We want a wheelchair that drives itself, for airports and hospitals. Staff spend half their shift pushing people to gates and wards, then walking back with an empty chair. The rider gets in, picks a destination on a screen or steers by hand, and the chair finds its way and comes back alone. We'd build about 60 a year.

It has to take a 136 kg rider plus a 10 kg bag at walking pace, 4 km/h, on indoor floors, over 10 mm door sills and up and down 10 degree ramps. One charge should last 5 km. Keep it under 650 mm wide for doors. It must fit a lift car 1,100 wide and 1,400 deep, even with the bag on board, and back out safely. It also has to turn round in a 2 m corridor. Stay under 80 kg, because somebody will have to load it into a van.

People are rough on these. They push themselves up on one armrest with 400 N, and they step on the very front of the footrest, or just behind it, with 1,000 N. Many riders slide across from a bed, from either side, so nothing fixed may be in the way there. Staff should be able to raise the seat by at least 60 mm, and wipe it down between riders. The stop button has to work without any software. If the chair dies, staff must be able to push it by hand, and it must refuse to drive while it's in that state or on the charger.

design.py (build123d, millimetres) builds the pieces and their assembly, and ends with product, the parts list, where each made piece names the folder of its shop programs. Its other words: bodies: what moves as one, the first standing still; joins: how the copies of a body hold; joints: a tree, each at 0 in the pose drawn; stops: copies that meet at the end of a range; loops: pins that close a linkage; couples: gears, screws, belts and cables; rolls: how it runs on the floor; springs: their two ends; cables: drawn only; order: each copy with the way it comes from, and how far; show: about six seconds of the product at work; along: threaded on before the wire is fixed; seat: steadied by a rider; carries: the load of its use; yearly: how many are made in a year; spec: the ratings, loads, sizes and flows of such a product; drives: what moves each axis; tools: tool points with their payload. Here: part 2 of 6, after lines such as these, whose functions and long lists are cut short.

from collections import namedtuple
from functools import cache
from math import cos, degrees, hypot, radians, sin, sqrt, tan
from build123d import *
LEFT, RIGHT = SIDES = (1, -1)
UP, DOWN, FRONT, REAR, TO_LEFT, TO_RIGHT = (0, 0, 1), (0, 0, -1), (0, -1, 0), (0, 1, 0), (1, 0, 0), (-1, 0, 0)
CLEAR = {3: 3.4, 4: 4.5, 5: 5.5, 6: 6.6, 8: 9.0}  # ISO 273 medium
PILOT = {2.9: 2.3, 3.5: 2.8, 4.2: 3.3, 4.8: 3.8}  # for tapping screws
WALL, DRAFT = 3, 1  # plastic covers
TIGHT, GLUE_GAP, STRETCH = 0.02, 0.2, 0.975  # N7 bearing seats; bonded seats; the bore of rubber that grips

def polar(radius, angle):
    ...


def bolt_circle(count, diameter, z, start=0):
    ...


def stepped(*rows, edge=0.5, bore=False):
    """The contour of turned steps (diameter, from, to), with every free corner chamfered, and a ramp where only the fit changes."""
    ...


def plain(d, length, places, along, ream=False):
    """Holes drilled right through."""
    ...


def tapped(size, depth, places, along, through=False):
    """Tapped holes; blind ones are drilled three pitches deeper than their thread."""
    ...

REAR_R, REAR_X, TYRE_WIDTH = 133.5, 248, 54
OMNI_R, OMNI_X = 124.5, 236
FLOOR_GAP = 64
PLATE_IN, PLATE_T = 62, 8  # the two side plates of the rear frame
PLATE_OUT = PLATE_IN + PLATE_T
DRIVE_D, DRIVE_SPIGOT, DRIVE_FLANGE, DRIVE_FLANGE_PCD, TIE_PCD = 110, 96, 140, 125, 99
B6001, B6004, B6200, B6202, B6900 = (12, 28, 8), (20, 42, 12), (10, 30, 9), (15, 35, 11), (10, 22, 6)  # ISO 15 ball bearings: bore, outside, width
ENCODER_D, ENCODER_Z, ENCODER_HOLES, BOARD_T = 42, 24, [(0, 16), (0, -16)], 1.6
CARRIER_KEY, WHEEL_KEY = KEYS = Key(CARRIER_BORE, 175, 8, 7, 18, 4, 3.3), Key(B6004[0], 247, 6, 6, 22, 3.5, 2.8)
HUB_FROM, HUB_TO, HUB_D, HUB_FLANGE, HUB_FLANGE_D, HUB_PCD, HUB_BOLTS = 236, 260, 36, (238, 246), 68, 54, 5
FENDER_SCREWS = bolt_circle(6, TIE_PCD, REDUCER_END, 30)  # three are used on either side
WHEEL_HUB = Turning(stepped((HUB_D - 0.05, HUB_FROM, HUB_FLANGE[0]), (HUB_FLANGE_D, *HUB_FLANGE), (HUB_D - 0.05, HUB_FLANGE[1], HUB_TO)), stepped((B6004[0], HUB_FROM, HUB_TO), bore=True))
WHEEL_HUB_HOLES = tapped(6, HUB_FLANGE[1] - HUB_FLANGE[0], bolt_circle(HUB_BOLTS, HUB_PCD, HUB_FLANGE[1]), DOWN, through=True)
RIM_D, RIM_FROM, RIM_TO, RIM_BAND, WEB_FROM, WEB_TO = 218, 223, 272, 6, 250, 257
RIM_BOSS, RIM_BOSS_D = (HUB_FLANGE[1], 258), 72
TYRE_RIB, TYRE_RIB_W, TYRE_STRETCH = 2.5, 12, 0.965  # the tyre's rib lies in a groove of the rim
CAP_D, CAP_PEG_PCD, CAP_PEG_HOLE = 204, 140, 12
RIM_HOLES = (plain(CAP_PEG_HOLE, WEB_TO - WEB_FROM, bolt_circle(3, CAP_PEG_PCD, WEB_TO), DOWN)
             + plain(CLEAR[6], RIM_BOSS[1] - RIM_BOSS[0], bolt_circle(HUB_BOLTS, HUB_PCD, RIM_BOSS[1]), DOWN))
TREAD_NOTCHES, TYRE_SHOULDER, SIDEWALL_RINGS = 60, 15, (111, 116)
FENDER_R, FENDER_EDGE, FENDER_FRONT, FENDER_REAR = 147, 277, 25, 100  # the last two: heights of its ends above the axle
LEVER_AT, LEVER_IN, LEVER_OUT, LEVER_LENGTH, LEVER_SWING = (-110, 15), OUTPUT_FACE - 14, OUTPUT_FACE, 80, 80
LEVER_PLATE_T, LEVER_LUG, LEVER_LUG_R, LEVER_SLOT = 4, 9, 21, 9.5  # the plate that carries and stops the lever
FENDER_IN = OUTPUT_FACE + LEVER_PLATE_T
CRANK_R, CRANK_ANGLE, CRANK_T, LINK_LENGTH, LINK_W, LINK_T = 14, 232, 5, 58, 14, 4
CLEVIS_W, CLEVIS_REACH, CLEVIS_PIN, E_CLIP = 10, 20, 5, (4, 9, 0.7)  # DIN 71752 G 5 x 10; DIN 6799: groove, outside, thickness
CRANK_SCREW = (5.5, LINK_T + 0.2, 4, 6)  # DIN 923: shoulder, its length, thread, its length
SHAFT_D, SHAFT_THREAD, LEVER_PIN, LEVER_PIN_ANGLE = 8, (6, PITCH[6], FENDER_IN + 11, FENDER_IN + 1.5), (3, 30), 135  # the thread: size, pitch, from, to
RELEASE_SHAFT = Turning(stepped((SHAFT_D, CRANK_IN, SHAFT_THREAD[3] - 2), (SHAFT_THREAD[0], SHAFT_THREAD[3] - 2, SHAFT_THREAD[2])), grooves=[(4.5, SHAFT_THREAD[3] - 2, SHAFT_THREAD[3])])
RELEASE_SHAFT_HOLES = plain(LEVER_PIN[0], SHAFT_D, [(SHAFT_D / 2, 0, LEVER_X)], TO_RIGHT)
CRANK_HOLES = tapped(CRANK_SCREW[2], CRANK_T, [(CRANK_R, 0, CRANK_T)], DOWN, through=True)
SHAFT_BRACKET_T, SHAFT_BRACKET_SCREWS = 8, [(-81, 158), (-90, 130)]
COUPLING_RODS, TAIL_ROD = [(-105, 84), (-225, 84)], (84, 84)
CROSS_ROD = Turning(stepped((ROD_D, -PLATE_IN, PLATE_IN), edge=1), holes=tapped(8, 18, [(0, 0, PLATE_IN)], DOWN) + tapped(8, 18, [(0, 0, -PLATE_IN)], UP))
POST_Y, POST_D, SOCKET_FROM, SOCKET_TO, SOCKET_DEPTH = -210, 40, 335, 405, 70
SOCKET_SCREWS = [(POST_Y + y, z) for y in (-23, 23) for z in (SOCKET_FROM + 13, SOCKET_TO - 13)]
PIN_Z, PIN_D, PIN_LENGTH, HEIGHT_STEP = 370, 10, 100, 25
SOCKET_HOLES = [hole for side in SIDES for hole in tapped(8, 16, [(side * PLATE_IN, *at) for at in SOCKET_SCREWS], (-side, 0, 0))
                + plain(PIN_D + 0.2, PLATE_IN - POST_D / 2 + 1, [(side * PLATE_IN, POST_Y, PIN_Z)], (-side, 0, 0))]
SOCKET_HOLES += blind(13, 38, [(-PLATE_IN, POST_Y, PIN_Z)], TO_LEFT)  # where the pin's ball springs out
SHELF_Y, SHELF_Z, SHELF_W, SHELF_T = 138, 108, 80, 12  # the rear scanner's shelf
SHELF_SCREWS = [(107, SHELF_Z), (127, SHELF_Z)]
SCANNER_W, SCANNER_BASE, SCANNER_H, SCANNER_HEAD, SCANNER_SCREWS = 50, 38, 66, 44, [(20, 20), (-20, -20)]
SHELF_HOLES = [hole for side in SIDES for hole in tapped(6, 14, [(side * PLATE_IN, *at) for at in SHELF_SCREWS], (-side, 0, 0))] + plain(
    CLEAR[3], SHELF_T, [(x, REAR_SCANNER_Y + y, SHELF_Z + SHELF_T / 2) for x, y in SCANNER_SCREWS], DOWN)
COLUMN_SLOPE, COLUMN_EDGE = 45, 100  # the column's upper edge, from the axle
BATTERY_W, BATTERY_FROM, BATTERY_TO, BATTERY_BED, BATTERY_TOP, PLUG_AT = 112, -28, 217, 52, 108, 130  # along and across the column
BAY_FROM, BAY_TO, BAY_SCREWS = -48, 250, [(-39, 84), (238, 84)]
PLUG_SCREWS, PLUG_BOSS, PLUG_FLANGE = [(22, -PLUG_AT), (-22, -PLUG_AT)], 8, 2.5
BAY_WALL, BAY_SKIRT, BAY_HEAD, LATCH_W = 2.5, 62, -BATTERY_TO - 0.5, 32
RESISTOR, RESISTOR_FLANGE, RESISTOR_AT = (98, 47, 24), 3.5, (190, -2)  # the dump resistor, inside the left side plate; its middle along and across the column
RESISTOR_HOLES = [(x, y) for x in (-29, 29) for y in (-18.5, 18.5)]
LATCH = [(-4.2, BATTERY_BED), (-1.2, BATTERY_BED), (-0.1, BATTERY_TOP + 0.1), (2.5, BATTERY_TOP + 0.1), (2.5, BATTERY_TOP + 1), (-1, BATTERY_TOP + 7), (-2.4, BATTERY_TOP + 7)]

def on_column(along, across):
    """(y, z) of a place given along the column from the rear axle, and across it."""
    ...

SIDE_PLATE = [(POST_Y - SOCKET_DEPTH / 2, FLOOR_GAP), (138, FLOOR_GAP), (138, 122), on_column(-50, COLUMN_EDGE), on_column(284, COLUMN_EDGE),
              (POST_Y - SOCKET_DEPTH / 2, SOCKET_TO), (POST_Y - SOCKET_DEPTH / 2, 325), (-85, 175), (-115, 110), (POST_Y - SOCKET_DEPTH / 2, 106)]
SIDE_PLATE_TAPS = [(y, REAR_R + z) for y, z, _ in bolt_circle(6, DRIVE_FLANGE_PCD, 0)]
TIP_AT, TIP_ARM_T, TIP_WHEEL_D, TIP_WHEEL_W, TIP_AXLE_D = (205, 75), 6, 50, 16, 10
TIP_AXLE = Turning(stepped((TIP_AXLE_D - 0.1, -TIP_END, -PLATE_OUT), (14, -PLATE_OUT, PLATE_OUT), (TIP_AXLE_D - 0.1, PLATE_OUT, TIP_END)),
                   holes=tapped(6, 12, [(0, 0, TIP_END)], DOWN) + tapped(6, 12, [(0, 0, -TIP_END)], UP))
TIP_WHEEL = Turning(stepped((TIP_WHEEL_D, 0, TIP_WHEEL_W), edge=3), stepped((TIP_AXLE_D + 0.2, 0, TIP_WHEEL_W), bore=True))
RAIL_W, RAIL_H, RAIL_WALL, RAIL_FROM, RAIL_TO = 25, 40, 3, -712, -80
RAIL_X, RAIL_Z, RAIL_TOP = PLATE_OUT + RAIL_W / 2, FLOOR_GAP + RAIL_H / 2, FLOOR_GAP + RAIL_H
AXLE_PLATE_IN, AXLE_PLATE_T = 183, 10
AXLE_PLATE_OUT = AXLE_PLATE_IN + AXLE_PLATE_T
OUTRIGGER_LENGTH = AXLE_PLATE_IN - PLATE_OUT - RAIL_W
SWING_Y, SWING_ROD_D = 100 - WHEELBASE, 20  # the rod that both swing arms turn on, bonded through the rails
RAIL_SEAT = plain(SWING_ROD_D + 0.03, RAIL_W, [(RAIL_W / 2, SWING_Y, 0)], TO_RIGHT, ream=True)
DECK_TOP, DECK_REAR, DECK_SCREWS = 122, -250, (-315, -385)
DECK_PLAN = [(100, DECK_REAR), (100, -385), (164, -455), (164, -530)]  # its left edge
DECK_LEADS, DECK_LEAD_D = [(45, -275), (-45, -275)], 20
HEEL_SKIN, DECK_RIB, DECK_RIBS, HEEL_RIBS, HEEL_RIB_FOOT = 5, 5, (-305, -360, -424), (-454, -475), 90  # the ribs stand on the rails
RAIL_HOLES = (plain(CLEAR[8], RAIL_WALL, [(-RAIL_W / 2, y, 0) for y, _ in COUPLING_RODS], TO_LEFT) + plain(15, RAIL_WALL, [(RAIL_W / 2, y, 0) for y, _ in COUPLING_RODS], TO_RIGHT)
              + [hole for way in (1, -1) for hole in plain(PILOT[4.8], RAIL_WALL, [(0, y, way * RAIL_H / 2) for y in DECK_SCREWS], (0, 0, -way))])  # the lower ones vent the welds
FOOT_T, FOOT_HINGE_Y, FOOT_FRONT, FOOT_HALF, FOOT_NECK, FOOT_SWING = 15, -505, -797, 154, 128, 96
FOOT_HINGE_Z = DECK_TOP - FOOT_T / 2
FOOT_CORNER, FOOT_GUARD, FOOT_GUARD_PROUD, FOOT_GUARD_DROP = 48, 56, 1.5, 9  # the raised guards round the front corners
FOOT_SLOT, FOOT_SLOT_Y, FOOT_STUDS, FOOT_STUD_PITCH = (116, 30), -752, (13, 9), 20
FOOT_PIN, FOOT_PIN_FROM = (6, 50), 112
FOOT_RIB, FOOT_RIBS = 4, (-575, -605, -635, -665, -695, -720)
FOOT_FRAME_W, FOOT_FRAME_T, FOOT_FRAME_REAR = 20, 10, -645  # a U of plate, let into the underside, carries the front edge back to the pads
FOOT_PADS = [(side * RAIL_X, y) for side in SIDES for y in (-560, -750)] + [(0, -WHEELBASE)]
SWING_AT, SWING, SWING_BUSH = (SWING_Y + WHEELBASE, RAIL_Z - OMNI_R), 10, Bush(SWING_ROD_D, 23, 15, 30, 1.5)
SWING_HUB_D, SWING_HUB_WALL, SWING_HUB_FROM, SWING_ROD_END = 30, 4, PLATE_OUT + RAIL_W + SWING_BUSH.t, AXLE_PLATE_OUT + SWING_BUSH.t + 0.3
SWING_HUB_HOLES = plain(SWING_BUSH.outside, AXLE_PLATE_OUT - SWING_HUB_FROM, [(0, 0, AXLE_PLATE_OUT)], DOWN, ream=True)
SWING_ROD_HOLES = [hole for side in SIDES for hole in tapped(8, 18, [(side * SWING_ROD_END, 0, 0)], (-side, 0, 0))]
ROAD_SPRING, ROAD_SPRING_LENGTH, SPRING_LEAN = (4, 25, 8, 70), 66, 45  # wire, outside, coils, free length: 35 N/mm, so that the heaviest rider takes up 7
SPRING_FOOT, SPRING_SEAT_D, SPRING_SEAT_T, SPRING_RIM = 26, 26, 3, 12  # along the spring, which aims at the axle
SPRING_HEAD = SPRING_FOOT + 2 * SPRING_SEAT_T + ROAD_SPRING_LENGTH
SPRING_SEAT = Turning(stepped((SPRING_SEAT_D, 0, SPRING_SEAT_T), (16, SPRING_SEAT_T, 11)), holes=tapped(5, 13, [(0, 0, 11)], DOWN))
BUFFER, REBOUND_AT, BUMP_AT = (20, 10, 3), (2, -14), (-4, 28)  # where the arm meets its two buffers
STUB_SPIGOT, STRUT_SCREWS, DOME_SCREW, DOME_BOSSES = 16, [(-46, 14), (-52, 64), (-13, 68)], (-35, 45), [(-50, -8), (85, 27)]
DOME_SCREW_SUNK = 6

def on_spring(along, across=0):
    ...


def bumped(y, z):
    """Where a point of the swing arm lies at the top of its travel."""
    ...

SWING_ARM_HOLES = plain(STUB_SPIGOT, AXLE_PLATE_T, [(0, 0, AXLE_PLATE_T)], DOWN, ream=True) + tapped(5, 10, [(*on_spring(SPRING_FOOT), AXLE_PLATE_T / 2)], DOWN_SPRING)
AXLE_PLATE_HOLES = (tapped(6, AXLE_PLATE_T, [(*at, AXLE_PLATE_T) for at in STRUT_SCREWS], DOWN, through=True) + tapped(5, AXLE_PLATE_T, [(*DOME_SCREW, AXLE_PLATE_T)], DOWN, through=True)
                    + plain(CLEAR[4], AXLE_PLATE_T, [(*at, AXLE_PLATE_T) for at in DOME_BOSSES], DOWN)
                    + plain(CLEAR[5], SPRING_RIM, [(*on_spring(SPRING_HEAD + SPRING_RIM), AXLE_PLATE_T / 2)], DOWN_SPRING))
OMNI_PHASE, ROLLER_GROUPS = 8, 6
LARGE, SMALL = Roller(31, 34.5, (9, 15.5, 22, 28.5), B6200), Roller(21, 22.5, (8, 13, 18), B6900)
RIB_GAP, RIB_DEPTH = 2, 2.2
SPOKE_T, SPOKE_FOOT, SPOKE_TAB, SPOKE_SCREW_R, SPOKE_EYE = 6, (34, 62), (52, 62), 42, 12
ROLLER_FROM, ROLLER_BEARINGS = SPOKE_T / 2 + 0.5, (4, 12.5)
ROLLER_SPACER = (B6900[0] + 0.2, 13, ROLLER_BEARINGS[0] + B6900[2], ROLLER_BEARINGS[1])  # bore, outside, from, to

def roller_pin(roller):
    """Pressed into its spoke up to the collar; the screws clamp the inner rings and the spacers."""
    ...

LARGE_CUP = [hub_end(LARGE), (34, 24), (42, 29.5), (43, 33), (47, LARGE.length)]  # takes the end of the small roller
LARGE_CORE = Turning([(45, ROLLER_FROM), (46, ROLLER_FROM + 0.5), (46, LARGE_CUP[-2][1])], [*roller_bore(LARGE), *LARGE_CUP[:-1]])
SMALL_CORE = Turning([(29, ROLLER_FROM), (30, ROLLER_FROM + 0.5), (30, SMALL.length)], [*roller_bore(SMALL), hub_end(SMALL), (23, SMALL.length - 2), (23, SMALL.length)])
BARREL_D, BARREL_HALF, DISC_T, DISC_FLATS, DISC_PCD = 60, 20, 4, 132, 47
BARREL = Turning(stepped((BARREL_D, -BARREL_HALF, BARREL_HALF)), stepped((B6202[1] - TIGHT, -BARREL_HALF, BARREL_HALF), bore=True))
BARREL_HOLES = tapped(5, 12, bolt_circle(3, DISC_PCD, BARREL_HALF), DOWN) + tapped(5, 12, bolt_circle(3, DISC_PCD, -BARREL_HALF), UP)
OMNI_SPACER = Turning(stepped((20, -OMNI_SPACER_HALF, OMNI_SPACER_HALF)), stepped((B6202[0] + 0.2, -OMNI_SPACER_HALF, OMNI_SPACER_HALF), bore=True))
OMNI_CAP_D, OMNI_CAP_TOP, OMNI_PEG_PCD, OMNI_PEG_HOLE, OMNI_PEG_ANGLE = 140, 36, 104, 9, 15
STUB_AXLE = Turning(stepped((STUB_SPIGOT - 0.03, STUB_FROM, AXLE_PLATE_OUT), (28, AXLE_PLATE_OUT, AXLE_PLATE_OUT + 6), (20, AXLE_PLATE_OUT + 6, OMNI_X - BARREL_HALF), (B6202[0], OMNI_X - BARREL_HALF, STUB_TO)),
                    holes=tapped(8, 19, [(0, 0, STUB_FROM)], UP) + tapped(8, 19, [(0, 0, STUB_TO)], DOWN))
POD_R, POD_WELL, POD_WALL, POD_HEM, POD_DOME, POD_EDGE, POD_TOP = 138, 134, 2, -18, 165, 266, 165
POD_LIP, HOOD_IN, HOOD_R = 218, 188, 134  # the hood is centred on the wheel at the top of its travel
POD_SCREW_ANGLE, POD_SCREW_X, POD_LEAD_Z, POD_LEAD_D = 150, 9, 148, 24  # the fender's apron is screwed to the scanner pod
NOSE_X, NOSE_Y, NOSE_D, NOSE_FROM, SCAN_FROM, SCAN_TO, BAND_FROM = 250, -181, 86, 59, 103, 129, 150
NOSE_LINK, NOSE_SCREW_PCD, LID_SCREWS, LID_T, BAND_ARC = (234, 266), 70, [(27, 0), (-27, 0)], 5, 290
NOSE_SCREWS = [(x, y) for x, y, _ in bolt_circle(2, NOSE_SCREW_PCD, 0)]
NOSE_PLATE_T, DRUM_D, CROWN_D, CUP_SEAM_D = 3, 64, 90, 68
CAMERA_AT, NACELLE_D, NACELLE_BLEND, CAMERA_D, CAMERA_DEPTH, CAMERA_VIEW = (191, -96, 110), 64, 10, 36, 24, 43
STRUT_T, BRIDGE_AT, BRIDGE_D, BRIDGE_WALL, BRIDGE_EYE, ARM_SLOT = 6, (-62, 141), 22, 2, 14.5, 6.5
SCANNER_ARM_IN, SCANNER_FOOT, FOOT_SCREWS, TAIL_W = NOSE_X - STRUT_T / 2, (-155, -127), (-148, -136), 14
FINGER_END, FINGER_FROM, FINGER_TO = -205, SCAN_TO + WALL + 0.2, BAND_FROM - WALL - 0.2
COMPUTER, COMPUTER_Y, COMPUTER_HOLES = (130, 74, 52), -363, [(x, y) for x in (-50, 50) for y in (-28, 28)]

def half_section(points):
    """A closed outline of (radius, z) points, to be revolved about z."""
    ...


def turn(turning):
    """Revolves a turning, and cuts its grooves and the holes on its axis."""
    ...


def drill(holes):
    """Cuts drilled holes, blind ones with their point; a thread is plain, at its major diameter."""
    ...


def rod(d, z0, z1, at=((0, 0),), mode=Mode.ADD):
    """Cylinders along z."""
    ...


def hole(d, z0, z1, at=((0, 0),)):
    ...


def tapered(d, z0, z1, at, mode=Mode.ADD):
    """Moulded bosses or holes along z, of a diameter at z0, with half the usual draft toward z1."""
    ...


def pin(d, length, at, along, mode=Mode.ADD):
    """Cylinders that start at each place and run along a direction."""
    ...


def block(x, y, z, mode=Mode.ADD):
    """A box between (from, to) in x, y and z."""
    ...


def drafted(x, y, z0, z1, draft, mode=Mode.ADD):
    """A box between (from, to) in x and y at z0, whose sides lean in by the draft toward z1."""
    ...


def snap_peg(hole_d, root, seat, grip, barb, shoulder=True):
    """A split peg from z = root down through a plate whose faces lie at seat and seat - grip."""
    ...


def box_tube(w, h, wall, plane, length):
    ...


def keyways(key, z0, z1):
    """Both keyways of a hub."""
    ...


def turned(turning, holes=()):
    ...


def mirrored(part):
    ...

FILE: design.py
@cache
def make_encoder_board():
    with BuildPart() as board:
        rod(ENCODER_D, 0, BOARD_T)
        hole(3.2, 0, BOARD_T, ENCODER_HOLES)
    return board.part


# ---------------------------------------------------------------- Rear wheel
def rim_section(stock=0):
    """The cast section, with draft from the middle of the web; stock lies on the faces that are turned."""
    r, band, boss, parting = RIM_D / 2 + stock, RIM_D / 2 - RIM_BAND, RIM_BOSS_D / 2, (WEB_FROM + WEB_TO) / 2
    inner, outer, (near, far) = RIM_BOSS[0] - stock, RIM_BOSS[1] + stock, (REAR_X - TYRE_RIB_W / 2, REAR_X + TYRE_RIB_W / 2)
    bore = [(0, outer), (0, inner)] if stock else [(d / 2, z) for d, z in stepped((HUB_D, *RIM_BOSS), bore=True)[::-1]]
    seat = [(r + 0.7, parting)] if stock else [(r, near), (r - TYRE_RIB, near), (r - TYRE_RIB, far), (r, far)]
    with BuildSketch(Plane.XZ) as section:
        with BuildLine():
            Polyline(*bore, (boss - 1.5 * stock, inner), (boss + 6, WEB_FROM), (band - 1, WEB_FROM), (band, RIM_FROM - stock), (r, RIM_FROM - stock), *seat,
                     (r, RIM_TO + stock), (band, RIM_TO + stock), (band - 0.7, WEB_TO), (boss + 3, WEB_TO), (boss - 3 * stock, outer), close=True)
        make_face()
        fillet([v for v in section.vertices() if v.X < band and (abs(v.Y - WEB_FROM) < 0.01 or abs(v.Y - WEB_TO) < 0.01)], 4)
    return section.sketch


@cache
def make_rim():
    with BuildPart() as rim:
        revolve(rim_section(), Axis.Z)
        drill(RIM_HOLES)
    return rim.part


@cache
def make_wheel_hub():
    with BuildPart() as hub:
        turn(WHEEL_HUB)
        keyways(WHEEL_KEY, HUB_FROM, HUB_TO)
        drill(WHEEL_HUB_HOLES)
    return hub.part


@cache
def make_tyre():
    bore, half, rib = round(TYRE_STRETCH * RIM_D) / 2, TYRE_WIDTH / 2, TYRE_RIB_W / 2
    with BuildPart() as tyre:
        with BuildSketch(Plane.XZ) as section:
            Polygon((bore, 2 - half), (bore + 3, -half), (REAR_R, -half), (REAR_R, half), (bore + 3, half), (bore, half - 2),
                    (bore, rib), (bore - TYRE_RIB, rib - 0.5), (bore - TYRE_RIB, 0.5 - rib), (bore, -rib), align=None)
            fillet(section.vertices().group_by(Axis.X)[-1], TYRE_SHOULDER)
            with Locations(*[(r, z) for r in SIDEWALL_RINGS for z in (half, -half)]):
                Circle(0.9, mode=Mode.SUBTRACT)
        revolve(axis=Axis.Z)
        with Locations((0, 0, half - 2), (0, 0, 2 - half)):
            with PolarLocations(REAR_R, TREAD_NOTCHES):
                Box(9, 3.5, 30, mode=Mode.SUBTRACT)
    return tyre.part


@cache
def make_wheel_cap():
    r, top = CAP_D / 2, REAR_X + TYRE_WIDTH / 2
    with BuildPart() as cap:
        with BuildSketch(Plane.XZ):
            with BuildLine():
                Polyline((r - 12, top - 2.5), (r - WALL, top - 2.5), (r - WALL, top - 9), (r, top - 9), (r, top - 2), (r - 2, top), (r - 12, top))
                ThreePointArc((r - 12, top), (55, top - 3.5), (22, top - 3.5))
                Polyline((22, top - 3.5), (18, top - 2), (0, top - 2), (0, top - 4.5), (18, top - 4.5), (22, top - 6))
                ThreePointArc((22, top - 6), (55, top - 6), (r - 12, top - 2.5))
            make_face()
            with Locations((r - 7, top)):  # the ring that borders the dish
                Circle(0.9, mode=Mode.SUBTRACT)
        revolve(axis=Axis.Z)
        with PolarLocations(CAP_PEG_PCD / 2, 3):
            add(snap_peg(CAP_PEG_HOLE, top - 3.8, WEB_TO, WEB_TO - WEB_FROM, 0.5))
    return cap.part


@cache
def make_left_fender():
    """Built about the rear axle, which runs along x."""
    face, screws = FENDER_IN + WALL, [(FENDER_IN, y, z) for y, z, _ in FENDER_SCREWS if z > 0]
    with BuildPart() as fender:
        with BuildSketch():
            with BuildLine():
                FilletPolyline((FENDER_IN, 38), (FENDER_IN, FENDER_R), (FENDER_EDGE - 14, FENDER_R + 1), radius=24)
                TangentArc((FENDER_EDGE - 14, FENDER_R + 1), (FENDER_EDGE, FENDER_R - 5), tangent=(1, 0))
                Line((FENDER_EDGE, FENDER_R - 5), (FENDER_EDGE - 2, FENDER_R - 7))
                TangentArc((FENDER_EDGE - 14, FENDER_R - 2), (FENDER_EDGE - 2, FENDER_R - 7), tangent=(1, 0))
                FilletPolyline((FENDER_EDGE - 14, FENDER_R - 2), (face, FENDER_R - WALL), (face, 38), radius=24 - WALL)
                Line((face, 38), (FENDER_IN, 38))
            make_face()
        revolve(axis=Axis.X)
        with BuildSketch(Plane.YZ):
            Polygon((-160, FENDER_FRONT), (-132, FENDER_FRONT), (-122, -2), (-66, -2), (-58, 10), (70, 10), (112, FENDER_REAR - 10), (130, FENDER_REAR + 10), (130, 160), (-160, 160), align=None)
        extrude(amount=FENDER_EDGE + 1, mode=Mode.INTERSECT)
        pin(12, WALL, [(FENDER_IN, y, z) for y, z, _ in bolt_circle(6, TIE_PCD, 0)], TO_LEFT, Mode.SUBTRACT)
        pin(CLEAR[4], WALL, screws, TO_LEFT, Mode.SUBTRACT)
        pin(18, WALL, [(FENDER_IN, *LEVER_AT)], TO_LEFT, Mode.SUBTRACT)  # for the lever's nut
    return fender.part


@cache
def make_right_fender():
    return mirrored(make_left_fender())


@cache
def make_release_lever():
    """Its stop lug stands on both faces, so that one lever serves either side."""
    width = LEVER_OUT - LEVER_IN
    with BuildPart() as lever:
        with BuildSketch():
            Circle(16)
            with Locations((-LEVER_LENGTH / 2, 0)):
                SlotOverall(LEVER_LENGTH, 18)
            with Locations((0, 16)):
                SlotOverall(22, 12, rotation=90)
        extrude(amount=width / 2, both=True)
        chamfer(lever.edges().group_by(Axis.Z)[0] + lever.edges().group_by(Axis.Z)[-1], 1.2)
        rod(LEVER_LUG, -width / 2 - 3.5, width / 2 + 3.5, [(0, LEVER_LUG_R)])
        hole(SHAFT_D + 0.2, -width, width)
        pin(LEVER_PIN[0], 40, [(*polar(-20, LEVER_PIN_ANGLE), 0)], (*polar(1, LEVER_PIN_ANGLE), 0), Mode.SUBTRACT)
    return lever.part


def lever_plate_outline():
    """(y, z) from the rear axle."""
    slack = degrees((LEVER_SLOT - LEVER_LUG) / 2 / LEVER_LUG_R)
    with BuildSketch() as outline:
        Polygon((-128, -2), (-60, -14), (-20, -14), (62, 8), (56, 38), (20, 62), (-20, 62), (-112, 48), (-133, 40), align=None)
        fillet(outline.vertices(), 6)
        with Locations((0, -20)):
            SlotCenterToCenter(40, 64, rotation=90, mode=Mode.SUBTRACT)
        for d, places in ((SHAFT_D + 0.25, [LEVER_AT]), (CLEAR[4], [at[:2] for at in FENDER_SCREWS[:3]]), (10, [at[:2] for at in bolt_circle(6, TIE_PCD, 0)[1:4]])):
            with Locations(*places):
                Circle(d / 2, mode=Mode.SUBTRACT)
        SlotArc(CenterArc(LEVER_AT, LEVER_LUG_R, 90 - LEVER_SWING + slack, LEVER_SWING - 2 * slack, mode=Mode.PRIVATE), LEVER_SLOT, mode=Mode.SUBTRACT)
    return outline.sketch


@cache
def make_lever_plate():
    return plate(lever_plate_outline(), LEVER_PLATE_T)


@cache
def make_release_shaft():
    return turned(RELEASE_SHAFT, RELEASE_SHAFT_HOLES)


def crank_outline():
    with BuildSketch() as outline:
        with Locations((CRANK_R / 2 - 1, 0)):
            SlotCenterToCenter(CRANK_R - 2, 19)
        Circle(SHAFT_D / 2 + 0.1, mode=Mode.SUBTRACT)
    return outline.sketch


@cache
def make_release_crank():
    return plate(crank_outline(), CRANK_T, CRANK_HOLES)


def link_outline():
    """From the clevis to the crank."""
    with BuildSketch() as outline:
        with Locations((LINK_LENGTH / 2, 0)):
            SlotCenterToCenter(LINK_LENGTH, LINK_W)
        for x, d in ((0, CLEVIS_PIN), (LINK_LENGTH, CRANK_SCREW[0])):
            with Locations((x, 0)):
                Circle(d / 2 + 0.1, mode=Mode.SUBTRACT)
    return outline.sketch


@cache
def make_release_link():
    return plate(link_outline(), LINK_T)


@cache
def make_shaft_bracket():
    """Bears the release shaft beside its crank."""
    with BuildPart() as bracket:
        with BuildSketch():
            Polygon(LEVER_AT, *reversed(SHAFT_BRACKET_SCREWS), align=None)
            offset(amount=9)
        extrude(amount=SHAFT_BRACKET_T)
        hole(SHAFT_D + 0.3, 0, SHAFT_BRACKET_T, [LEVER_AT])
        hole(CLEAR[4], 0, SHAFT_BRACKET_T, SHAFT_BRACKET_SCREWS)
    return bracket.part


# ---------------------------------------------------------------- Rear frame: the rods, the socket and the inside of the bay
def side_plate_outline():
    with BuildSketch() as outline:
        Polygon(*SIDE_PLATE, align=None)
        fillet(outline.vertices(), 10)
        for d, places in ((DRIVE_SPIGOT + 0.4, [(0, REAR_R)]), (CLEAR[8], [*COUPLING_RODS, TAIL_ROD, *SOCKET_SCREWS]), (CLEAR[6], SHELF_SCREWS), (PIN_D + 1, [(POST_Y, PIN_Z)])):
            with Locations(*places):
                Circle(d / 2, mode=Mode.SUBTRACT)
    return outline.sketch


SIDE_PLATE_HOLES = (tapped(5, PLATE_T, [(*at, PLATE_T) for at in SIDE_PLATE_TAPS], DOWN, through=True) + tapped(4, PLATE_T, [(y, REAR_R + z, PLATE_T) for y, z in SHAFT_BRACKET_SCREWS], DOWN, through=True)
                    + plain(CLEAR[4], PLATE_T, [(*on_column(*at), PLATE_T) for at in BAY_SCREWS], DOWN)
                    + tapped(4, PLATE_T, [(*on_column(RESISTOR_AT[0] + x, RESISTOR_AT[1] + y), PLATE_T) for x, y in RESISTOR_HOLES], DOWN, through=True))  # used in the left plate only


@cache
def make_side_plate():
    with BuildPart() as plate:
        extrude(side_plate_outline(), amount=PLATE_T)
        drill(SIDE_PLATE_HOLES)
    return plate.part


@cache
def make_cross_rod():
    return turned(CROSS_ROD)


@cache
def make_post_socket():
    with BuildPart() as socket:
        block((-PLATE_IN, PLATE_IN), (POST_Y - SOCKET_DEPTH / 2, POST_Y + SOCKET_DEPTH / 2), (SOCKET_FROM, SOCKET_TO))
        hole(POST_D + 0.2, SOCKET_FROM, SOCKET_TO, [(0, POST_Y)])
        chamfer(socket.edges().filter_by(GeomType.CIRCLE).sort_by(Axis.Z)[-1], 1)
        drill(SOCKET_HOLES)
    return socket.part


@cache
def make_scanner_shelf():
    with BuildPart() as shelf:
        with Locations((0, SHELF_Y, SHELF_Z)):
            Box(2 * PLATE_IN, SHELF_W, SHELF_T)
        drill(SHELF_HOLES)
    return shelf.part


def bay_pocket(wall):
    """The room for the battery, with a well for the latch at its head; with a wall, the outside of both."""
    with BuildPart() as pocket:
        for width, (y0, y1) in ((BATTERY_W + 1, (BAY_HEAD, 0.5 - BATTERY_FROM)), (LATCH_W + 8, (BAY_HEAD - 10, BAY_HEAD + 10))):
            drafted((-width / 2 - wall, width / 2 + wall), (y0 - wall, y1 + wall), BATTERY_BED - wall, BATTERY_TOP, -DRAFT)
    return pocket.part


def bay_shoulders(inset):
    with BuildPart() as body:
        half = PLATE_OUT + 3 - inset
        block((-half, half), (inset - BAY_TO - 26, -BAY_FROM - inset), (COLUMN_EDGE + 0.3, BATTERY_TOP - inset))
        fillet(body.edges().group_by(Axis.Z)[-1], 7 - inset)
    return body.part


def latch_prism(outline):
    """A side view (distance from the bay's head, z) run across the latch, which narrows upward."""
    with BuildPart() as body:
        with BuildSketch(Plane.YZ):
            Polygon(*[(BAY_HEAD + y, z) for y, z in outline], align=None)
        extrude(amount=LATCH_W, both=True)
        drafted((-LATCH_W / 2, LATCH_W / 2), (BAY_HEAD - 20, BAY_HEAD + 20), BATTERY_BED - BAY_WALL, BATTERY_TOP + 10, DRAFT, Mode.INTERSECT)
    return body.part


def latch_window():
    """The room under the barb, open through the bed."""
    return latch_prism([(LATCH[1][0], BATTERY_BED - BAY_WALL), (6, BATTERY_BED - BAY_WALL), LATCH[3], LATCH[2], LATCH[1]])


def bay_moulding():
    """y runs down the column, z across it; its shoulders cover the edges of the side plates."""
    half, bed, ceiling = PLATE_IN - 0.1, BATTERY_BED - BAY_WALL, BATTERY_TOP - BAY_WALL
    with BuildPart() as bay:
        for y0, y1, front, rear in ((-BAY_TO, BAY_HEAD, 3, 0), (-BATTERY_FROM, -BAY_FROM, 0, 3)):  # end walls, whose sides take the inserts
            drafted((-half, half), (y0, y1), ceiling, BAY_SKIRT, DRAFT / 2)
            drafted((4 - half, half - 4), (y0 + front - rear, y1 - rear + front), ceiling, BAY_SKIRT, -DRAFT / 2, Mode.SUBTRACT)
        add(bay_shoulders(0) - bay_shoulders(BAY_WALL))
        add(bay_pocket(BAY_WALL))
        add(bay_pocket(0), mode=Mode.SUBTRACT)
        add(latch_prism(LATCH))
        add(latch_window(), mode=Mode.SUBTRACT)
        block((-15.2, 15.2), (-PLUG_AT - 8.2, -PLUG_AT + 8.2), (bed, BATTERY_BED), Mode.SUBTRACT)
        tapered(7, bed, bed - PLUG_BOSS, PLUG_SCREWS)
        tapered(PILOT[3.5] + 0.05, bed - PLUG_BOSS, bed, PLUG_SCREWS, Mode.SUBTRACT)
    return bay.part


BAY_HOLES = [hole for side in SIDES for hole in plain(5, 4.5, [(side * PLATE_IN, -along, across) for along, across in BAY_SCREWS], (-side, 0, 0))]


@cache
def make_battery_bay():
    with BuildPart() as bay:
        add(bay_moulding())
        drill(BAY_HOLES)
    return bay.part


def anti_tip_outline():
    with BuildSketch() as outline:
        with BuildLine() as spine:
            FilletPolyline(SHELF_SCREWS[0], (180, SHELF_Z), TIP_AT, radius=50)
        SlotArc(spine.wire(), 22)
        with Locations(((TAIL_ROD[0] + SHELF_SCREWS[0][0]) / 2, (TAIL_ROD[1] + SHELF_Z) / 2)):
            SlotCenterToCenter(33, 24, rotation=46)
        with Locations(TIP_AT):
            Circle(13)
        for d, places in ((CLEAR[8], [TAIL_ROD]), (CLEAR[6], SHELF_SCREWS), (TIP_AXLE_D + 0.2, [TIP_AT])):
            with Locations(*places):
                Circle(d / 2, mode=Mode.SUBTRACT)
    return outline.sketch


def plate(outline, thickness, holes=()):
    with BuildPart() as piece:
        extrude(outline, amount=thickness, dir=UP)
        drill(holes)
    return piece.part


@cache
def make_anti_tip_arm():
    return plate(anti_tip_outline(), TIP_ARM_T)


@cache
def make_anti_tip_axle():
    return turned(TIP_AXLE)


@cache
def make_anti_tip_wheel():
    return turned(TIP_WHEEL)


# ---------------------------------------------------------------- Front frame: what lies under the deck
@cache
def make_rail():
    with BuildPart() as rail:
        box_tube(RAIL_W, RAIL_H, RAIL_WALL, Plane.XZ.offset(-RAIL_TO), RAIL_TO - RAIL_FROM)
        drill(RAIL_HOLES + RAIL_SEAT)
    return rail.part


def front_beam(length):
    with BuildPart() as beam:
        box_tube(RAIL_H, RAIL_H, RAIL_WALL, Plane.YZ, length)
        drill(beam_vent(length))
    return beam.part


def beam_vent(length):
    return plain(4, RAIL_WALL, [(length / 2, 0, -RAIL_H / 2)], UP)


@cache
def make_centre_beam():
    return front_beam(2 * PLATE_OUT)


@cache
def make_outrigger():
    return front_beam(OUTRIGGER_LENGTH)


def axle_plate_outline():
    """It rises from the outrigger ahead of the swing arm, and reaches back over it to the spring's head."""
    foot, sill, land, rim = FLOOR_GAP - 6 - OMNI_R, REBOUND_AT[1] - BUFFER[2], BUMP_AT[1] + BUFFER[2], SPRING_HEAD + SPRING_RIM
    window = [(26, sill), (-22, sill), bumped(-36, land), bumped(8, land), on_spring(SPRING_HEAD, 18), on_spring(SPRING_HEAD, -18)]
    with BuildSketch() as outline:
        Polygon((-28, foot), (26, foot), *window, on_spring(70, -30), on_spring(70, -52), on_spring(88, -52), on_spring(rim, -30), on_spring(rim, 38), (-64, 76), (-64, -20), align=None)
        fillet(outline.vertices(), 4)
    return outline.sketch


@cache
def make_axle_plate():
    return plate(axle_plate_outline(), AXLE_PLATE_T, AXLE_PLATE_HOLES)


def swing_arm_outline():
    (y, z), low, top, half = SWING_AT, REBOUND_AT[1], BUMP_AT[1], SPRING_SEAT_D / 2
    seat_end, seat_start = on_spring(SPRING_FOOT, -half), ((SPRING_FOOT - top * sin(radians(SPRING_LEAN))) / cos(radians(SPRING_LEAN)), top)
    with BuildSketch() as outline:
        Polygon((-18, low), (32, low), (y - 10, z - 18), (y + 10, z + 18), (55, seat_end[1]), seat_end, seat_start, (-18, top), align=None)
        fillet(outline.vertices(), 3)
        with Locations(SWING_AT):
            Circle(SWING_HUB_D / 2 + 7)
            Circle(SWING_HUB_D / 2 + 0.1, mode=Mode.SUBTRACT)
    return outline.sketch


@cache
def make_swing_arm():
    return plate(swing_arm_outline(), AXLE_PLATE_T, SWING_ARM_HOLES)


@cache
def make_swing_hub():
    return round_tube(SWING_HUB_D, SWING_HUB_WALL, SWING_HUB_FROM, AXLE_PLATE_OUT, SWING_HUB_HOLES)

@cache
def make_swing_rod():
    with BuildPart() as bar:
        pin(SWING_ROD_D, 2 * SWING_ROD_END, [(-SWING_ROD_END, 0, 0)], TO_LEFT)
        drill(SWING_ROD_HOLES)
    return bar.part


@cache
def make_road_spring():
    return round_tube(ROAD_SPRING[1], ROAD_SPRING[0], 0, ROAD_SPRING_LENGTH)


@cache
def make_spring_seat():
    return turned(SPRING_SEAT)


def rail_nose_outline():
    with BuildSketch() as outline:
        Polygon((0, -RAIL_H / 2), (0, RAIL_H / 2), (-56, RAIL_H / 2), (-50, -3), align=None)
        fillet(outline.vertices().sort_by(Axis.X)[:2], 5)
    return outline.sketch


@cache
def make_rail_nose():
    return plate(rail_nose_outline(), RAIL_W)


@cache
def make_deck():
    def plan(inset):
        left = [(x - inset, y + inset * (k == len(DECK_PLAN) - 1) - inset * (k == 0)) for k, (x, y) in enumerate(DECK_PLAN)]
        with BuildSketch(Plane.XY.offset(FLOOR_GAP + 4)) as outline:
            Polygon(*reversed(left), *[(-x, y) for x, y in left], align=None)
            fillet(outline.vertices(), 14 - inset)
        return outline.sketch

    height, edge = DECK_TOP - FLOOR_GAP - 4, FOOT_HINGE_Y + FOOT_T / 2 + 1
    screws = [(side * RAIL_X, y) for side in SIDES for y in DECK_SCREWS]
    with BuildPart() as deck:
        extrude(plan(0), amount=height, dir=UP)
        fillet(deck.edges().group_by(Axis.Z)[-1], 4)
        extrude(plan(WALL), amount=height - WALL, dir=UP, mode=Mode.SUBTRACT)
        with BuildSketch(Plane.XY.offset(DECK_TOP - HEEL_SKIN)):  # where the rider's heels stand
            add(Pos(0, 0, -FLOOR_GAP - 4) * plan(2))
            with Locations((0, DECK_RIBS[-1])):
                Rectangle(400, 200, align=(Align.CENTER, Align.MAX), mode=Mode.INTERSECT)
        extrude(amount=HEEL_SKIN - 1, dir=UP)
        for y, foot in [(y, RAIL_TOP) for y in DECK_RIBS] + [(y, HEEL_RIB_FOOT) for y in HEEL_RIBS]:
            with BuildSketch(Plane.XY.offset(foot)):
                add(Pos(0, 0, -FLOOR_GAP - 4) * plan(2))
                with Locations((0, y)):
                    Rectangle(400, DECK_RIB, mode=Mode.INTERSECT)
            extrude(amount=DECK_TOP - 1 - foot, dir=UP)
        block((-162, 162), (edge, edge + DECK_RIB), (HEEL_RIB_FOOT, DECK_TOP - 1))
        for side in SIDES:  # hinge lugs
            block((side * FOOT_NECK, side * 162), (FOOT_HINGE_Y - 10, edge + WALL), (RAIL_TOP, DECK_TOP - 1))
        rod(16, RAIL_TOP, DECK_TOP - 1, screws)
        block((-FOOT_NECK - 0.5, FOOT_NECK + 0.5), (-600, edge), (0, DECK_TOP), Mode.SUBTRACT)
        block((-PLATE_OUT - RAIL_W - 0.5, PLATE_OUT + RAIL_W + 0.5), (DECK_RIBS[-1], 0), (0, RAIL_TOP), Mode.SUBTRACT)
        for side in SIDES:
            block((side * (PLATE_OUT - 0.5), side * (PLATE_OUT + RAIL_W + 0.5)), (-600, 0), (0, RAIL_TOP), Mode.SUBTRACT)
        block((-170, 170), (-600, SWING_Y + SWING_HUB_D / 2 + 2), (0, RAIL_Z + SWING_HUB_D / 2 + 2), Mode.SUBTRACT)  # for the swing arms' hubs
        pin(FOOT_PIN[0] + 0.1, 340, [(-170, FOOT_HINGE_Y, FOOT_HINGE_Z)], TO_LEFT, Mode.SUBTRACT)
        hole(CLEAR[5], RAIL_TOP, DECK_TOP, screws)
        hole(DECK_LEAD_D, DECK_TOP - WALL, DECK_TOP, DECK_LEADS)
        hole(10, RAIL_TOP, DECK_TOP, [(x, COMPUTER_Y + y) for x, y in COMPUTER_HOLES])
    return deck.part


def foot_frame_outline(grow=0):
    """From the footplate's hinge."""
    front, rear, half = FOOT_FRONT + 5 - FOOT_HINGE_Y - grow, FOOT_FRAME_REAR - FOOT_HINGE_Y + grow, RAIL_X + FOOT_FRAME_W / 2 + grow
    width = FOOT_FRAME_W + 2 * grow
    left = [(half, front), (half, rear), (half - width, rear), (half - width, front + width)]
    with BuildSketch() as outline:
        Polygon(*left, *[(-x, y) for x, y in reversed(left)], align=None)
        fillet(outline.vertices(), 6)
    return outline.sketch


@cache
def make_footplate_frame():
    return plate(foot_frame_outline(), FOOT_FRAME_T)


@cache
def make_footplate():
    """Built about its hinge, which runs along x."""
    front, top = FOOT_FRONT - FOOT_HINGE_Y, FOOT_T / 2
    slot = (0, FOOT_SLOT_Y - FOOT_HINGE_Y)

    def plan(inset):
        with BuildSketch(Plane.XY.offset(-top)) as outline:
            left = [(FOOT_NECK - inset, -4 * inset), (FOOT_NECK - inset, -28 - inset), (FOOT_HALF - inset, -50 - inset), (FOOT_HALF - inset, front + inset)]
            Polygon(*reversed(left), *[(-x, y) for x, y in left], align=None)
            fillet(outline.vertices().group_by(Axis.Y)[0], FOOT_CORNER - inset)
            with Locations(slot):
                RectangleRounded(FOOT_SLOT[0] + 2 * inset, FOOT_SLOT[1] + 2 * inset, 5 + inset, mode=Mode.SUBTRACT)
            if inset:  # ribs underneath
                with GridLocations(RAIL_X / 2, 0, 7, 1):
                    Rectangle(FOOT_RIB, -2 * front, mode=Mode.SUBTRACT)
                with Locations(*[(x, y - FOOT_HINGE_Y) for x, y in FOOT_PADS]):
                    Rectangle(22, 24, mode=Mode.SUBTRACT)
                with Locations(*[(0, y - FOOT_HINGE_Y) for y in FOOT_RIBS]):
                    Rectangle(2 * FOOT_HALF, FOOT_RIB, mode=Mode.SUBTRACT)
                add(foot_frame_outline(WALL), mode=Mode.SUBTRACT)
        return outline.sketch

    with BuildPart() as guards:
        with BuildSketch(Plane.XY.offset(-top - FOOT_GUARD_DROP)):
            for grow, mode in ((FOOT_GUARD_PROUD, Mode.ADD), (-3.5, Mode.SUBTRACT)):
                RectangleRounded(2 * (FOOT_HALF + grow), 2 * (grow - front), FOOT_CORNER + grow, mode=mode)
            with Locations(*[(side * FOOT_HALF, front) for side in SIDES]):
                Rectangle(2 * FOOT_GUARD, 2 * FOOT_GUARD, mode=Mode.INTERSECT)
        extrude(amount=FOOT_GUARD_DROP + FOOT_T + FOOT_GUARD_PROUD)
        fillet(guards.edges(), 1.2)
    with BuildPart() as footplate:
        extrude(plan(0), amount=FOOT_T, dir=UP)
        fillet([e for e in footplate.edges().group_by(Axis.Z)[-1] if e.center().Y < -55], 2.5)
        add(guards.part)
        pin(FOOT_T, 2 * FOOT_NECK, [(-FOOT_NECK, 0, 0)], TO_LEFT)
        extrude(plan(4), amount=FOOT_T - 4, dir=UP, mode=Mode.SUBTRACT)
        extrude(Pos(0, 0, -top) * foot_frame_outline(GLUE_GAP), amount=FOOT_FRAME_T, dir=UP, mode=Mode.SUBTRACT)
        with Locations((0, -130, top)):
            with GridLocations(FOOT_STUD_PITCH, FOOT_STUD_PITCH, *FOOT_STUDS):
                Cylinder(3.5, 2)
        for side in SIDES:
            pin(FOOT_PIN[0] + 0.4, FOOT_NECK - FOOT_PIN_FROM + 1, [(side * FOOT_NECK, 0, 0)], (-side, 0, 0), Mode.SUBTRACT)
    return footplate.part


# ---------------------------------------------------------------- Omni wheel: hub, spokes and pins
@cache
def make_stub_axle():
    return turned(STUB_AXLE)


@cache
def make_hub_barrel():
    return turned(BARREL, BARREL_HOLES)


@cache
def make_hub_spacer():
    return turned(OMNI_SPACER)


def hub_disc_outline():
    with BuildSketch() as outline:
        RegularPolygon(DISC_FLATS / 2, ROLLER_GROUPS, major_radius=False)
        fillet(outline.vertices(), 12)
        Circle(B6202[1] / 2 - 2, mode=Mode.SUBTRACT)
        with PolarLocations(SPOKE_TAB[0], 2 * ROLLER_GROUPS):  # open to the rim, so that each spoke slides in with its rollers
            Rectangle(30, SPOKE_T + 0.2, align=(Align.MIN, Align.CENTER), mode=Mode.SUBTRACT)
        with PolarLocations(SPOKE_SCREW_R, 2 * ROLLER_GROUPS):
            Circle(CLEAR[4] / 2, mode=Mode.SUBTRACT)
        with PolarLocations(DISC_PCD / 2, 3):
            Circle(CLEAR[5] / 2, mode=Mode.SUBTRACT)
        with PolarLocations(OMNI_PEG_PCD / 2, 3, OMNI_PEG_ANGLE):
            Circle(OMNI_PEG_HOLE / 2, mode=Mode.SUBTRACT)
    return outline.sketch


@cache
def make_hub_disc():
    return plate(hub_disc_outline(), DISC_T)


def spoke_outline(roller):
    """x runs along the wheel's radius, y along its axle."""
    eye, eye_r, tab = OMNI_R - roller.radius, 18 if roller is SMALL else 16, BARREL_HALF + DISC_T - 0.2
    side = [(SPOKE_FOOT[0], BARREL_HALF), (SPOKE_TAB[0], BARREL_HALF), (SPOKE_TAB[0], tab), (SPOKE_TAB[1], tab), (SPOKE_FOOT[1], BARREL_HALF), (eye, eye_r)]
    with BuildSketch() as outline:
        with BuildLine():
            Polyline(*[(x, -y) for x, y in reversed(side)], *side)
            ThreePointArc((eye, eye_r), (eye + eye_r, 0), (eye, -eye_r))
        make_face()
        with Locations((66, 0)):
            Circle(10, mode=Mode.SUBTRACT)
    return outline.sketch


def spoke_holes(roller):
    return (plain(SPOKE_EYE, SPOKE_T, [(OMNI_R - roller.radius, 0, SPOKE_T)], DOWN, ream=True)
            + [hole for side in SIDES for hole in tapped(4, 10, [(SPOKE_SCREW_R, side * BARREL_HALF, SPOKE_T / 2)], (0, -side, 0))])


@cache
def make_short_spoke():
    return plate(spoke_outline(LARGE), SPOKE_T, spoke_holes(LARGE))


@cache
def make_long_spoke():
    return plate(spoke_outline(SMALL), SPOKE_T, spoke_holes(SMALL))


@cache
def make_roller_spacer():
    bore, outside, near, far = ROLLER_SPACER
    with BuildPart() as spacer:
        rod(outside, near, far)
        hole(bore, near, far)
    return spacer.part


@cache
def make_roller_pin():
    return turned(roller_pin(SMALL))


@cache
def make_long_roller_pin():
    return turned(roller_pin(LARGE))


@cache
def make_large_core():
    return turned(LARGE_CORE)


@cache
def make_small_core():
    return turned(SMALL_CORE)


def tread(roller, inside, end_chamfer):
    """A ribbed barrel whose outline lies on the wheel's circle."""
    def at(z):
        return sqrt(OMNI_R ** 2 - z ** 2) - (OMNI_R - roller.radius), z

    last = at(roller.length - end_chamfer)
    with BuildPart() as barrel:
        with BuildSketch(Plane.XZ):
            with BuildLine():
                ThreePointArc(at(ROLLER_FROM), at(roller.length / 2), last)
                Polyline(last, (last[0] - end_chamfer, roller.length), *[(d / 2, z) for d, z in reversed(inside)], at(ROLLER_FROM))
            make_face()
            with Locations(*[at(z) for z in roller.grooves]):
                SlotOverall(2 * RIB_DEPTH, RIB_GAP, mode=Mode.SUBTRACT)
        revolve(axis=Axis.Z)
    return barrel.part


@cache
def make_large_tread():
    return tread(LARGE, [*LARGE_CORE.outside, LARGE_CUP[-1]], 0.8)


@cache
def make_small_tread():
    return tread(SMALL, SMALL_CORE.outside, 0.5)


@cache
def make_omni_cap():
    r, seat, top = OMNI_CAP_D / 2, BARREL_HALF + DISC_T, OMNI_CAP_TOP
    with BuildPart() as cap:
        with BuildSketch(Plane.XZ):
            with BuildLine():
                FilletPolyline((r, seat + 1), (r, top - 3), (r - 14, top - 1), radius=4)
                Polyline((r - 14, top - 1), (0, top - 1), (0, top - 3.5), (r - 14, top - 3.5), (r - 2.5, top - 5.5), (r - 2.5, seat + 1), (r, seat + 1))
            make_face()
        revolve(axis=Axis.Z)
        with BuildSketch(Plane.XY.offset(top - 1)) as boss:
            RegularPolygon(48, ROLLER_GROUPS)
            fillet(boss.vertices(), 14)
            Circle(20, mode=Mode.SUBTRACT)
        extrude(amount=1)
        rod(BARREL_D + 6, seat, top - 3)  # a ring rib bears on the disc, and the pegs only latch
        hole(BARREL_D, seat, top - 3.5)
        with PolarLocations(OMNI_PEG_PCD / 2, 3, OMNI_PEG_ANGLE):
            add(snap_peg(OMNI_PEG_HOLE, top - 2.5, seat, DISC_T, 0.4, shoulder=False))
    return cap.part


# ---------------------------------------------------------------- Pods
def hood(inset):
    """The part of the front fender that lies over the wheel. The front axle runs along x."""
    r, top, low, front = HOOD_R - inset, POD_TOP - inset, POD_HEM - 60, CAMERA_AT[1] + inset
    with BuildPart() as body:
        with BuildSketch(Plane.YZ.offset(HOOD_IN + inset)):
            with BuildLine():
                roof = CenterArc(bumped(0, 0), r, -30, 95)
                Spline(roof @ 1, (front, top), tangents=(roof % 1, (-1, 0)))
                Polyline((front, top), (front, low), ((roof @ 0).X, low), roof @ 0)
            make_face()
        extrude(amount=POD_EDGE - HOOD_IN - 2 * inset)
        fillet([e for e in body.edges() if e.geom_type != GeomType.LINE], 7 - inset)
    return body.part


def dome(inset):
    """The side wall for the rider's feet, with the camera's nacelle."""
    r, (x, y, z) = POD_R - inset, CAMERA_AT
    with BuildPart() as body:
        with BuildSketch():
            with BuildLine():
                Polyline((POD_LIP, r), (POD_LIP, 0), (POD_DOME + inset, 0), (POD_DOME + inset, 94 - inset), (POD_DOME + 4 + inset, 101 - inset))
                RadiusArc((POD_DOME + 4 + inset, 101 - inset), (POD_LIP - 14, r), 40 - inset)
                Line((POD_LIP - 14, r), (POD_LIP, r))
            make_face()
        revolve(axis=Axis.X)
        for along, d, shift in ((y + inset, NACELLE_D - 6, 0), (y + 8, NACELLE_D, 0), (y + 55, NACELLE_D - 12, 5), (y + 115, 16, 10)):
            with BuildSketch(Plane.XZ.offset(-along)):
                with Locations((x + shift / 2, z + shift / 2)):
                    Circle(d / 2 - inset)
        loft()
        if not inset:
            fillet(body.edges().filter_by(GeomType.BSPLINE).sort_by(Axis.X)[0], NACELLE_BLEND)
    return body.part


def pod_screws(d, radius, length, x, mode):
    pin(d, length, [(x + side * POD_SCREW_X, *polar(radius, POD_SCREW_ANGLE)) for side in SIDES], (0, *polar(1, POD_SCREW_ANGLE)), mode)


@cache
def make_left_front_fender():
    """Only a cover: three bosses hold it on the axle plate, and its apron is slotted for the scanner's arm."""
    (x, y, z), boss = CAMERA_AT, AXLE_PLATE_IN - POD_DOME - 1
    with BuildPart() as trough:  # closes the dome under the camera's view
        pin(CAMERA_VIEW + 2 * POD_WALL, 20, [(x, y + POD_WALL + 1, z)], FRONT)
        add(dome(POD_WALL / 2), mode=Mode.INTERSECT)
    with BuildPart() as fender:
        pin(2 * POD_R, POD_EDGE - POD_LIP, [(POD_LIP, 0, 0)], TO_LEFT)  # the apron under the scanner pod
        block((POD_LIP, 300), (-200, y + 1), (NOSE_FROM - 4, 200), Mode.INTERSECT)
        add([dome(0), hood(0)])
        add(dome(POD_WALL), mode=Mode.SUBTRACT)
        add(hood(POD_WALL), mode=Mode.SUBTRACT)
        pin(2 * POD_WELL, 100, [(POD_LIP - 1, 0, 0)], TO_LEFT, Mode.SUBTRACT)
        block((0, 400), (-300, 300), (-200, POD_HEM), Mode.SUBTRACT)
        add(trough.part)
        pin(CAMERA_D + 6, 12, [(x, y + 1, z)], REAR)
        pin(CAMERA_D + GLUE_GAP, CAMERA_DEPTH + 4, [(x, y, z)], REAR, Mode.SUBTRACT)
        pin(CAMERA_VIEW, 30, [(x, y, z)], FRONT, Mode.SUBTRACT)
        pin(POD_LEAD_D, 5, [(NOSE_X, y, POD_LEAD_Z)], REAR, Mode.SUBTRACT)
        block((NOSE_X - ARM_SLOT / 2, NOSE_X + ARM_SLOT / 2), (-200, y + 5), (0, POD_LEAD_Z), Mode.SUBTRACT)
        pod_screws(CLEAR[4], POD_WELL - 1, 7, NOSE_X, Mode.SUBTRACT)
        pin(12, boss, [(AXLE_PLATE_IN, *at) for at in DOME_BOSSES], TO_RIGHT)
        pin(PILOT[4.2], 14, [(AXLE_PLATE_IN, *at) for at in DOME_BOSSES], TO_RIGHT, Mode.SUBTRACT)
        pin(15, boss, [(AXLE_PLATE_IN, *DOME_SCREW)], TO_RIGHT)
        pin(CLEAR[5], boss + 1, [(POD_DOME, *DOME_SCREW)], TO_LEFT, Mode.SUBTRACT)
        pin(10.5, DOME_SCREW_SUNK, [(POD_DOME, *DOME_SCREW)], TO_LEFT, Mode.SUBTRACT)
    return fender.part


@cache
def make_right_front_fender():
    return mirrored(make_left_front_fender())


@cache
def make_scanner_pod():
    """Built about the scanner's axis; it is the same on both sides."""
    half, axle, rear = (NOSE_LINK[1] - NOSE_LINK[0]) / 2, (-50, -NOSE_Y, 0), CAMERA_AT[1] - NOSE_Y

    def link(inset):
        with BuildPart() as body:
            block((inset - half, half - inset), (0, rear - inset), (NOSE_FROM + inset, POD_TOP - inset))
            fillet(body.edges().filter_by(Axis.Y), 7 - inset)
            pin(2 * (POD_R + inset), 100, [axle], TO_LEFT, Mode.SUBTRACT)
            if inset:
                block((-50, 50), (-50, 36 + inset), (SCAN_FROM - inset, POD_TOP), Mode.SUBTRACT)
        return body.part

    with BuildPart() as cup:
        rod(NOSE_D, NOSE_FROM, SCAN_FROM)
        fillet(cup.edges().filter_by(GeomType.CIRCLE).sort_by(Axis.Z)[-1], 5)
        with Locations((0, 0, SCAN_FROM)):
            Torus(CUP_SEAM_D / 2, 0.9, mode=Mode.SUBTRACT)
    with BuildPart() as crown:
        rod(CROWN_D, SCAN_TO, POD_TOP)
        fillet(crown.edges().filter_by(GeomType.CIRCLE).sort_by(Axis.Z)[0], 3)
    with BuildPart() as screws:
        pod_screws(9, POD_R + 1, 13, 0, Mode.ADD)
    with BuildPart() as pilots:
        pod_screws(PILOT[4.2], POD_R - 1, 14, 0, Mode.ADD)
    with BuildPart() as pod:
        add([link(0), cup.part, crown.part])
        add(link(WALL), mode=Mode.SUBTRACT)
        block((-50, 50), (-50, 36), (SCAN_FROM, SCAN_TO), Mode.SUBTRACT)  # the scanner's view
        add(Pos(0, -NOSE_Y) * screws.part)
        add(Pos(0, -NOSE_Y) * pilots.part, mode=Mode.SUBTRACT)
        pin(POD_LEAD_D, WALL, [(0, rear, POD_LEAD_Z)], FRONT, Mode.SUBTRACT)
        # lower cup, with the scanner's plate let into its foot
        hole(NOSE_D - 2 * WALL, NOSE_FROM, SCAN_FROM - WALL)
        rod(13, NOSE_FROM + NOSE_PLATE_T, SCAN_FROM - WALL + 1, NOSE_SCREWS)
        hole(PILOT[3.5], NOSE_FROM, NOSE_FROM + 18, NOSE_SCREWS)
        hole(SCANNER_HEAD + 2, SCAN_FROM - WALL, SCAN_FROM)
        # crown: a ledge for the light band round a drum for the lamps
        ledge = half_section([(DRUM_D / 2, BAND_FROM), (CROWN_D / 2 + 0.3, BAND_FROM), (CROWN_D / 2 + 0.3, POD_TOP), (DRUM_D / 2, POD_TOP)])
        revolve(Rot(0, 0, 90 + (360 - BAND_ARC) / 2) * ledge, Axis.Z, BAND_ARC, mode=Mode.SUBTRACT)
        hole(DRUM_D - 2 * WALL, SCAN_TO + WALL, POD_TOP)
        hole(CROWN_D - 2 * WALL, SCAN_TO + WALL, BAND_FROM - WALL)
        rod(9.6, SCAN_TO + 1, POD_TOP, LID_SCREWS)
        hole(PILOT[3.5], POD_TOP - 14, POD_TOP, LID_SCREWS)
        pin(7, 80, [(0, -DRUM_D / 2 - 1, BAND_FROM + 6)], REAR, Mode.SUBTRACT)  # for the lamp's lead
        # it slides onto the scanner's arm from the front: a socket for the finger, a slot, and a notch for the plate's tail
        slot, tip = (-ARM_SLOT / 2, ARM_SLOT / 2), FINGER_END - NOSE_Y
        block((-7, 7), (-DRUM_D / 2, 38), (SCAN_TO + 1, BAND_FROM))
        block(slot, (tip - 12, rear), (FINGER_FROM - 0.2, FINGER_TO + 0.2), Mode.SUBTRACT)
        block(slot, (36 + WALL, rear), (NOSE_FROM, POD_LEAD_Z), Mode.SUBTRACT)
        block((-TAIL_W / 2 - 0.3, TAIL_W / 2 + 0.3), (0, SCANNER_FOOT[1] - NOSE_Y), (NOSE_FROM, NOSE_FROM + NOSE_PLATE_T), Mode.SUBTRACT)
    return pod.part


def scanner_strut_outline():
    y, z = BRIDGE_AT
    with BuildSketch() as outline:
        Polygon((-59, 3), (-33, 3), (-26, 57), (-1, 57), (-1, 80), (y + 10, z + 4), (y - 8, z), (y - 8, 57), align=None)
        fillet(outline.vertices(), 5)
        with Locations(BRIDGE_AT):
            Circle(BRIDGE_EYE)
            Circle(4, mode=Mode.SUBTRACT)  # vents the tube
        with Locations(*STRUT_SCREWS):
            Circle(CLEAR[6] / 2, mode=Mode.SUBTRACT)
    return outline.sketch
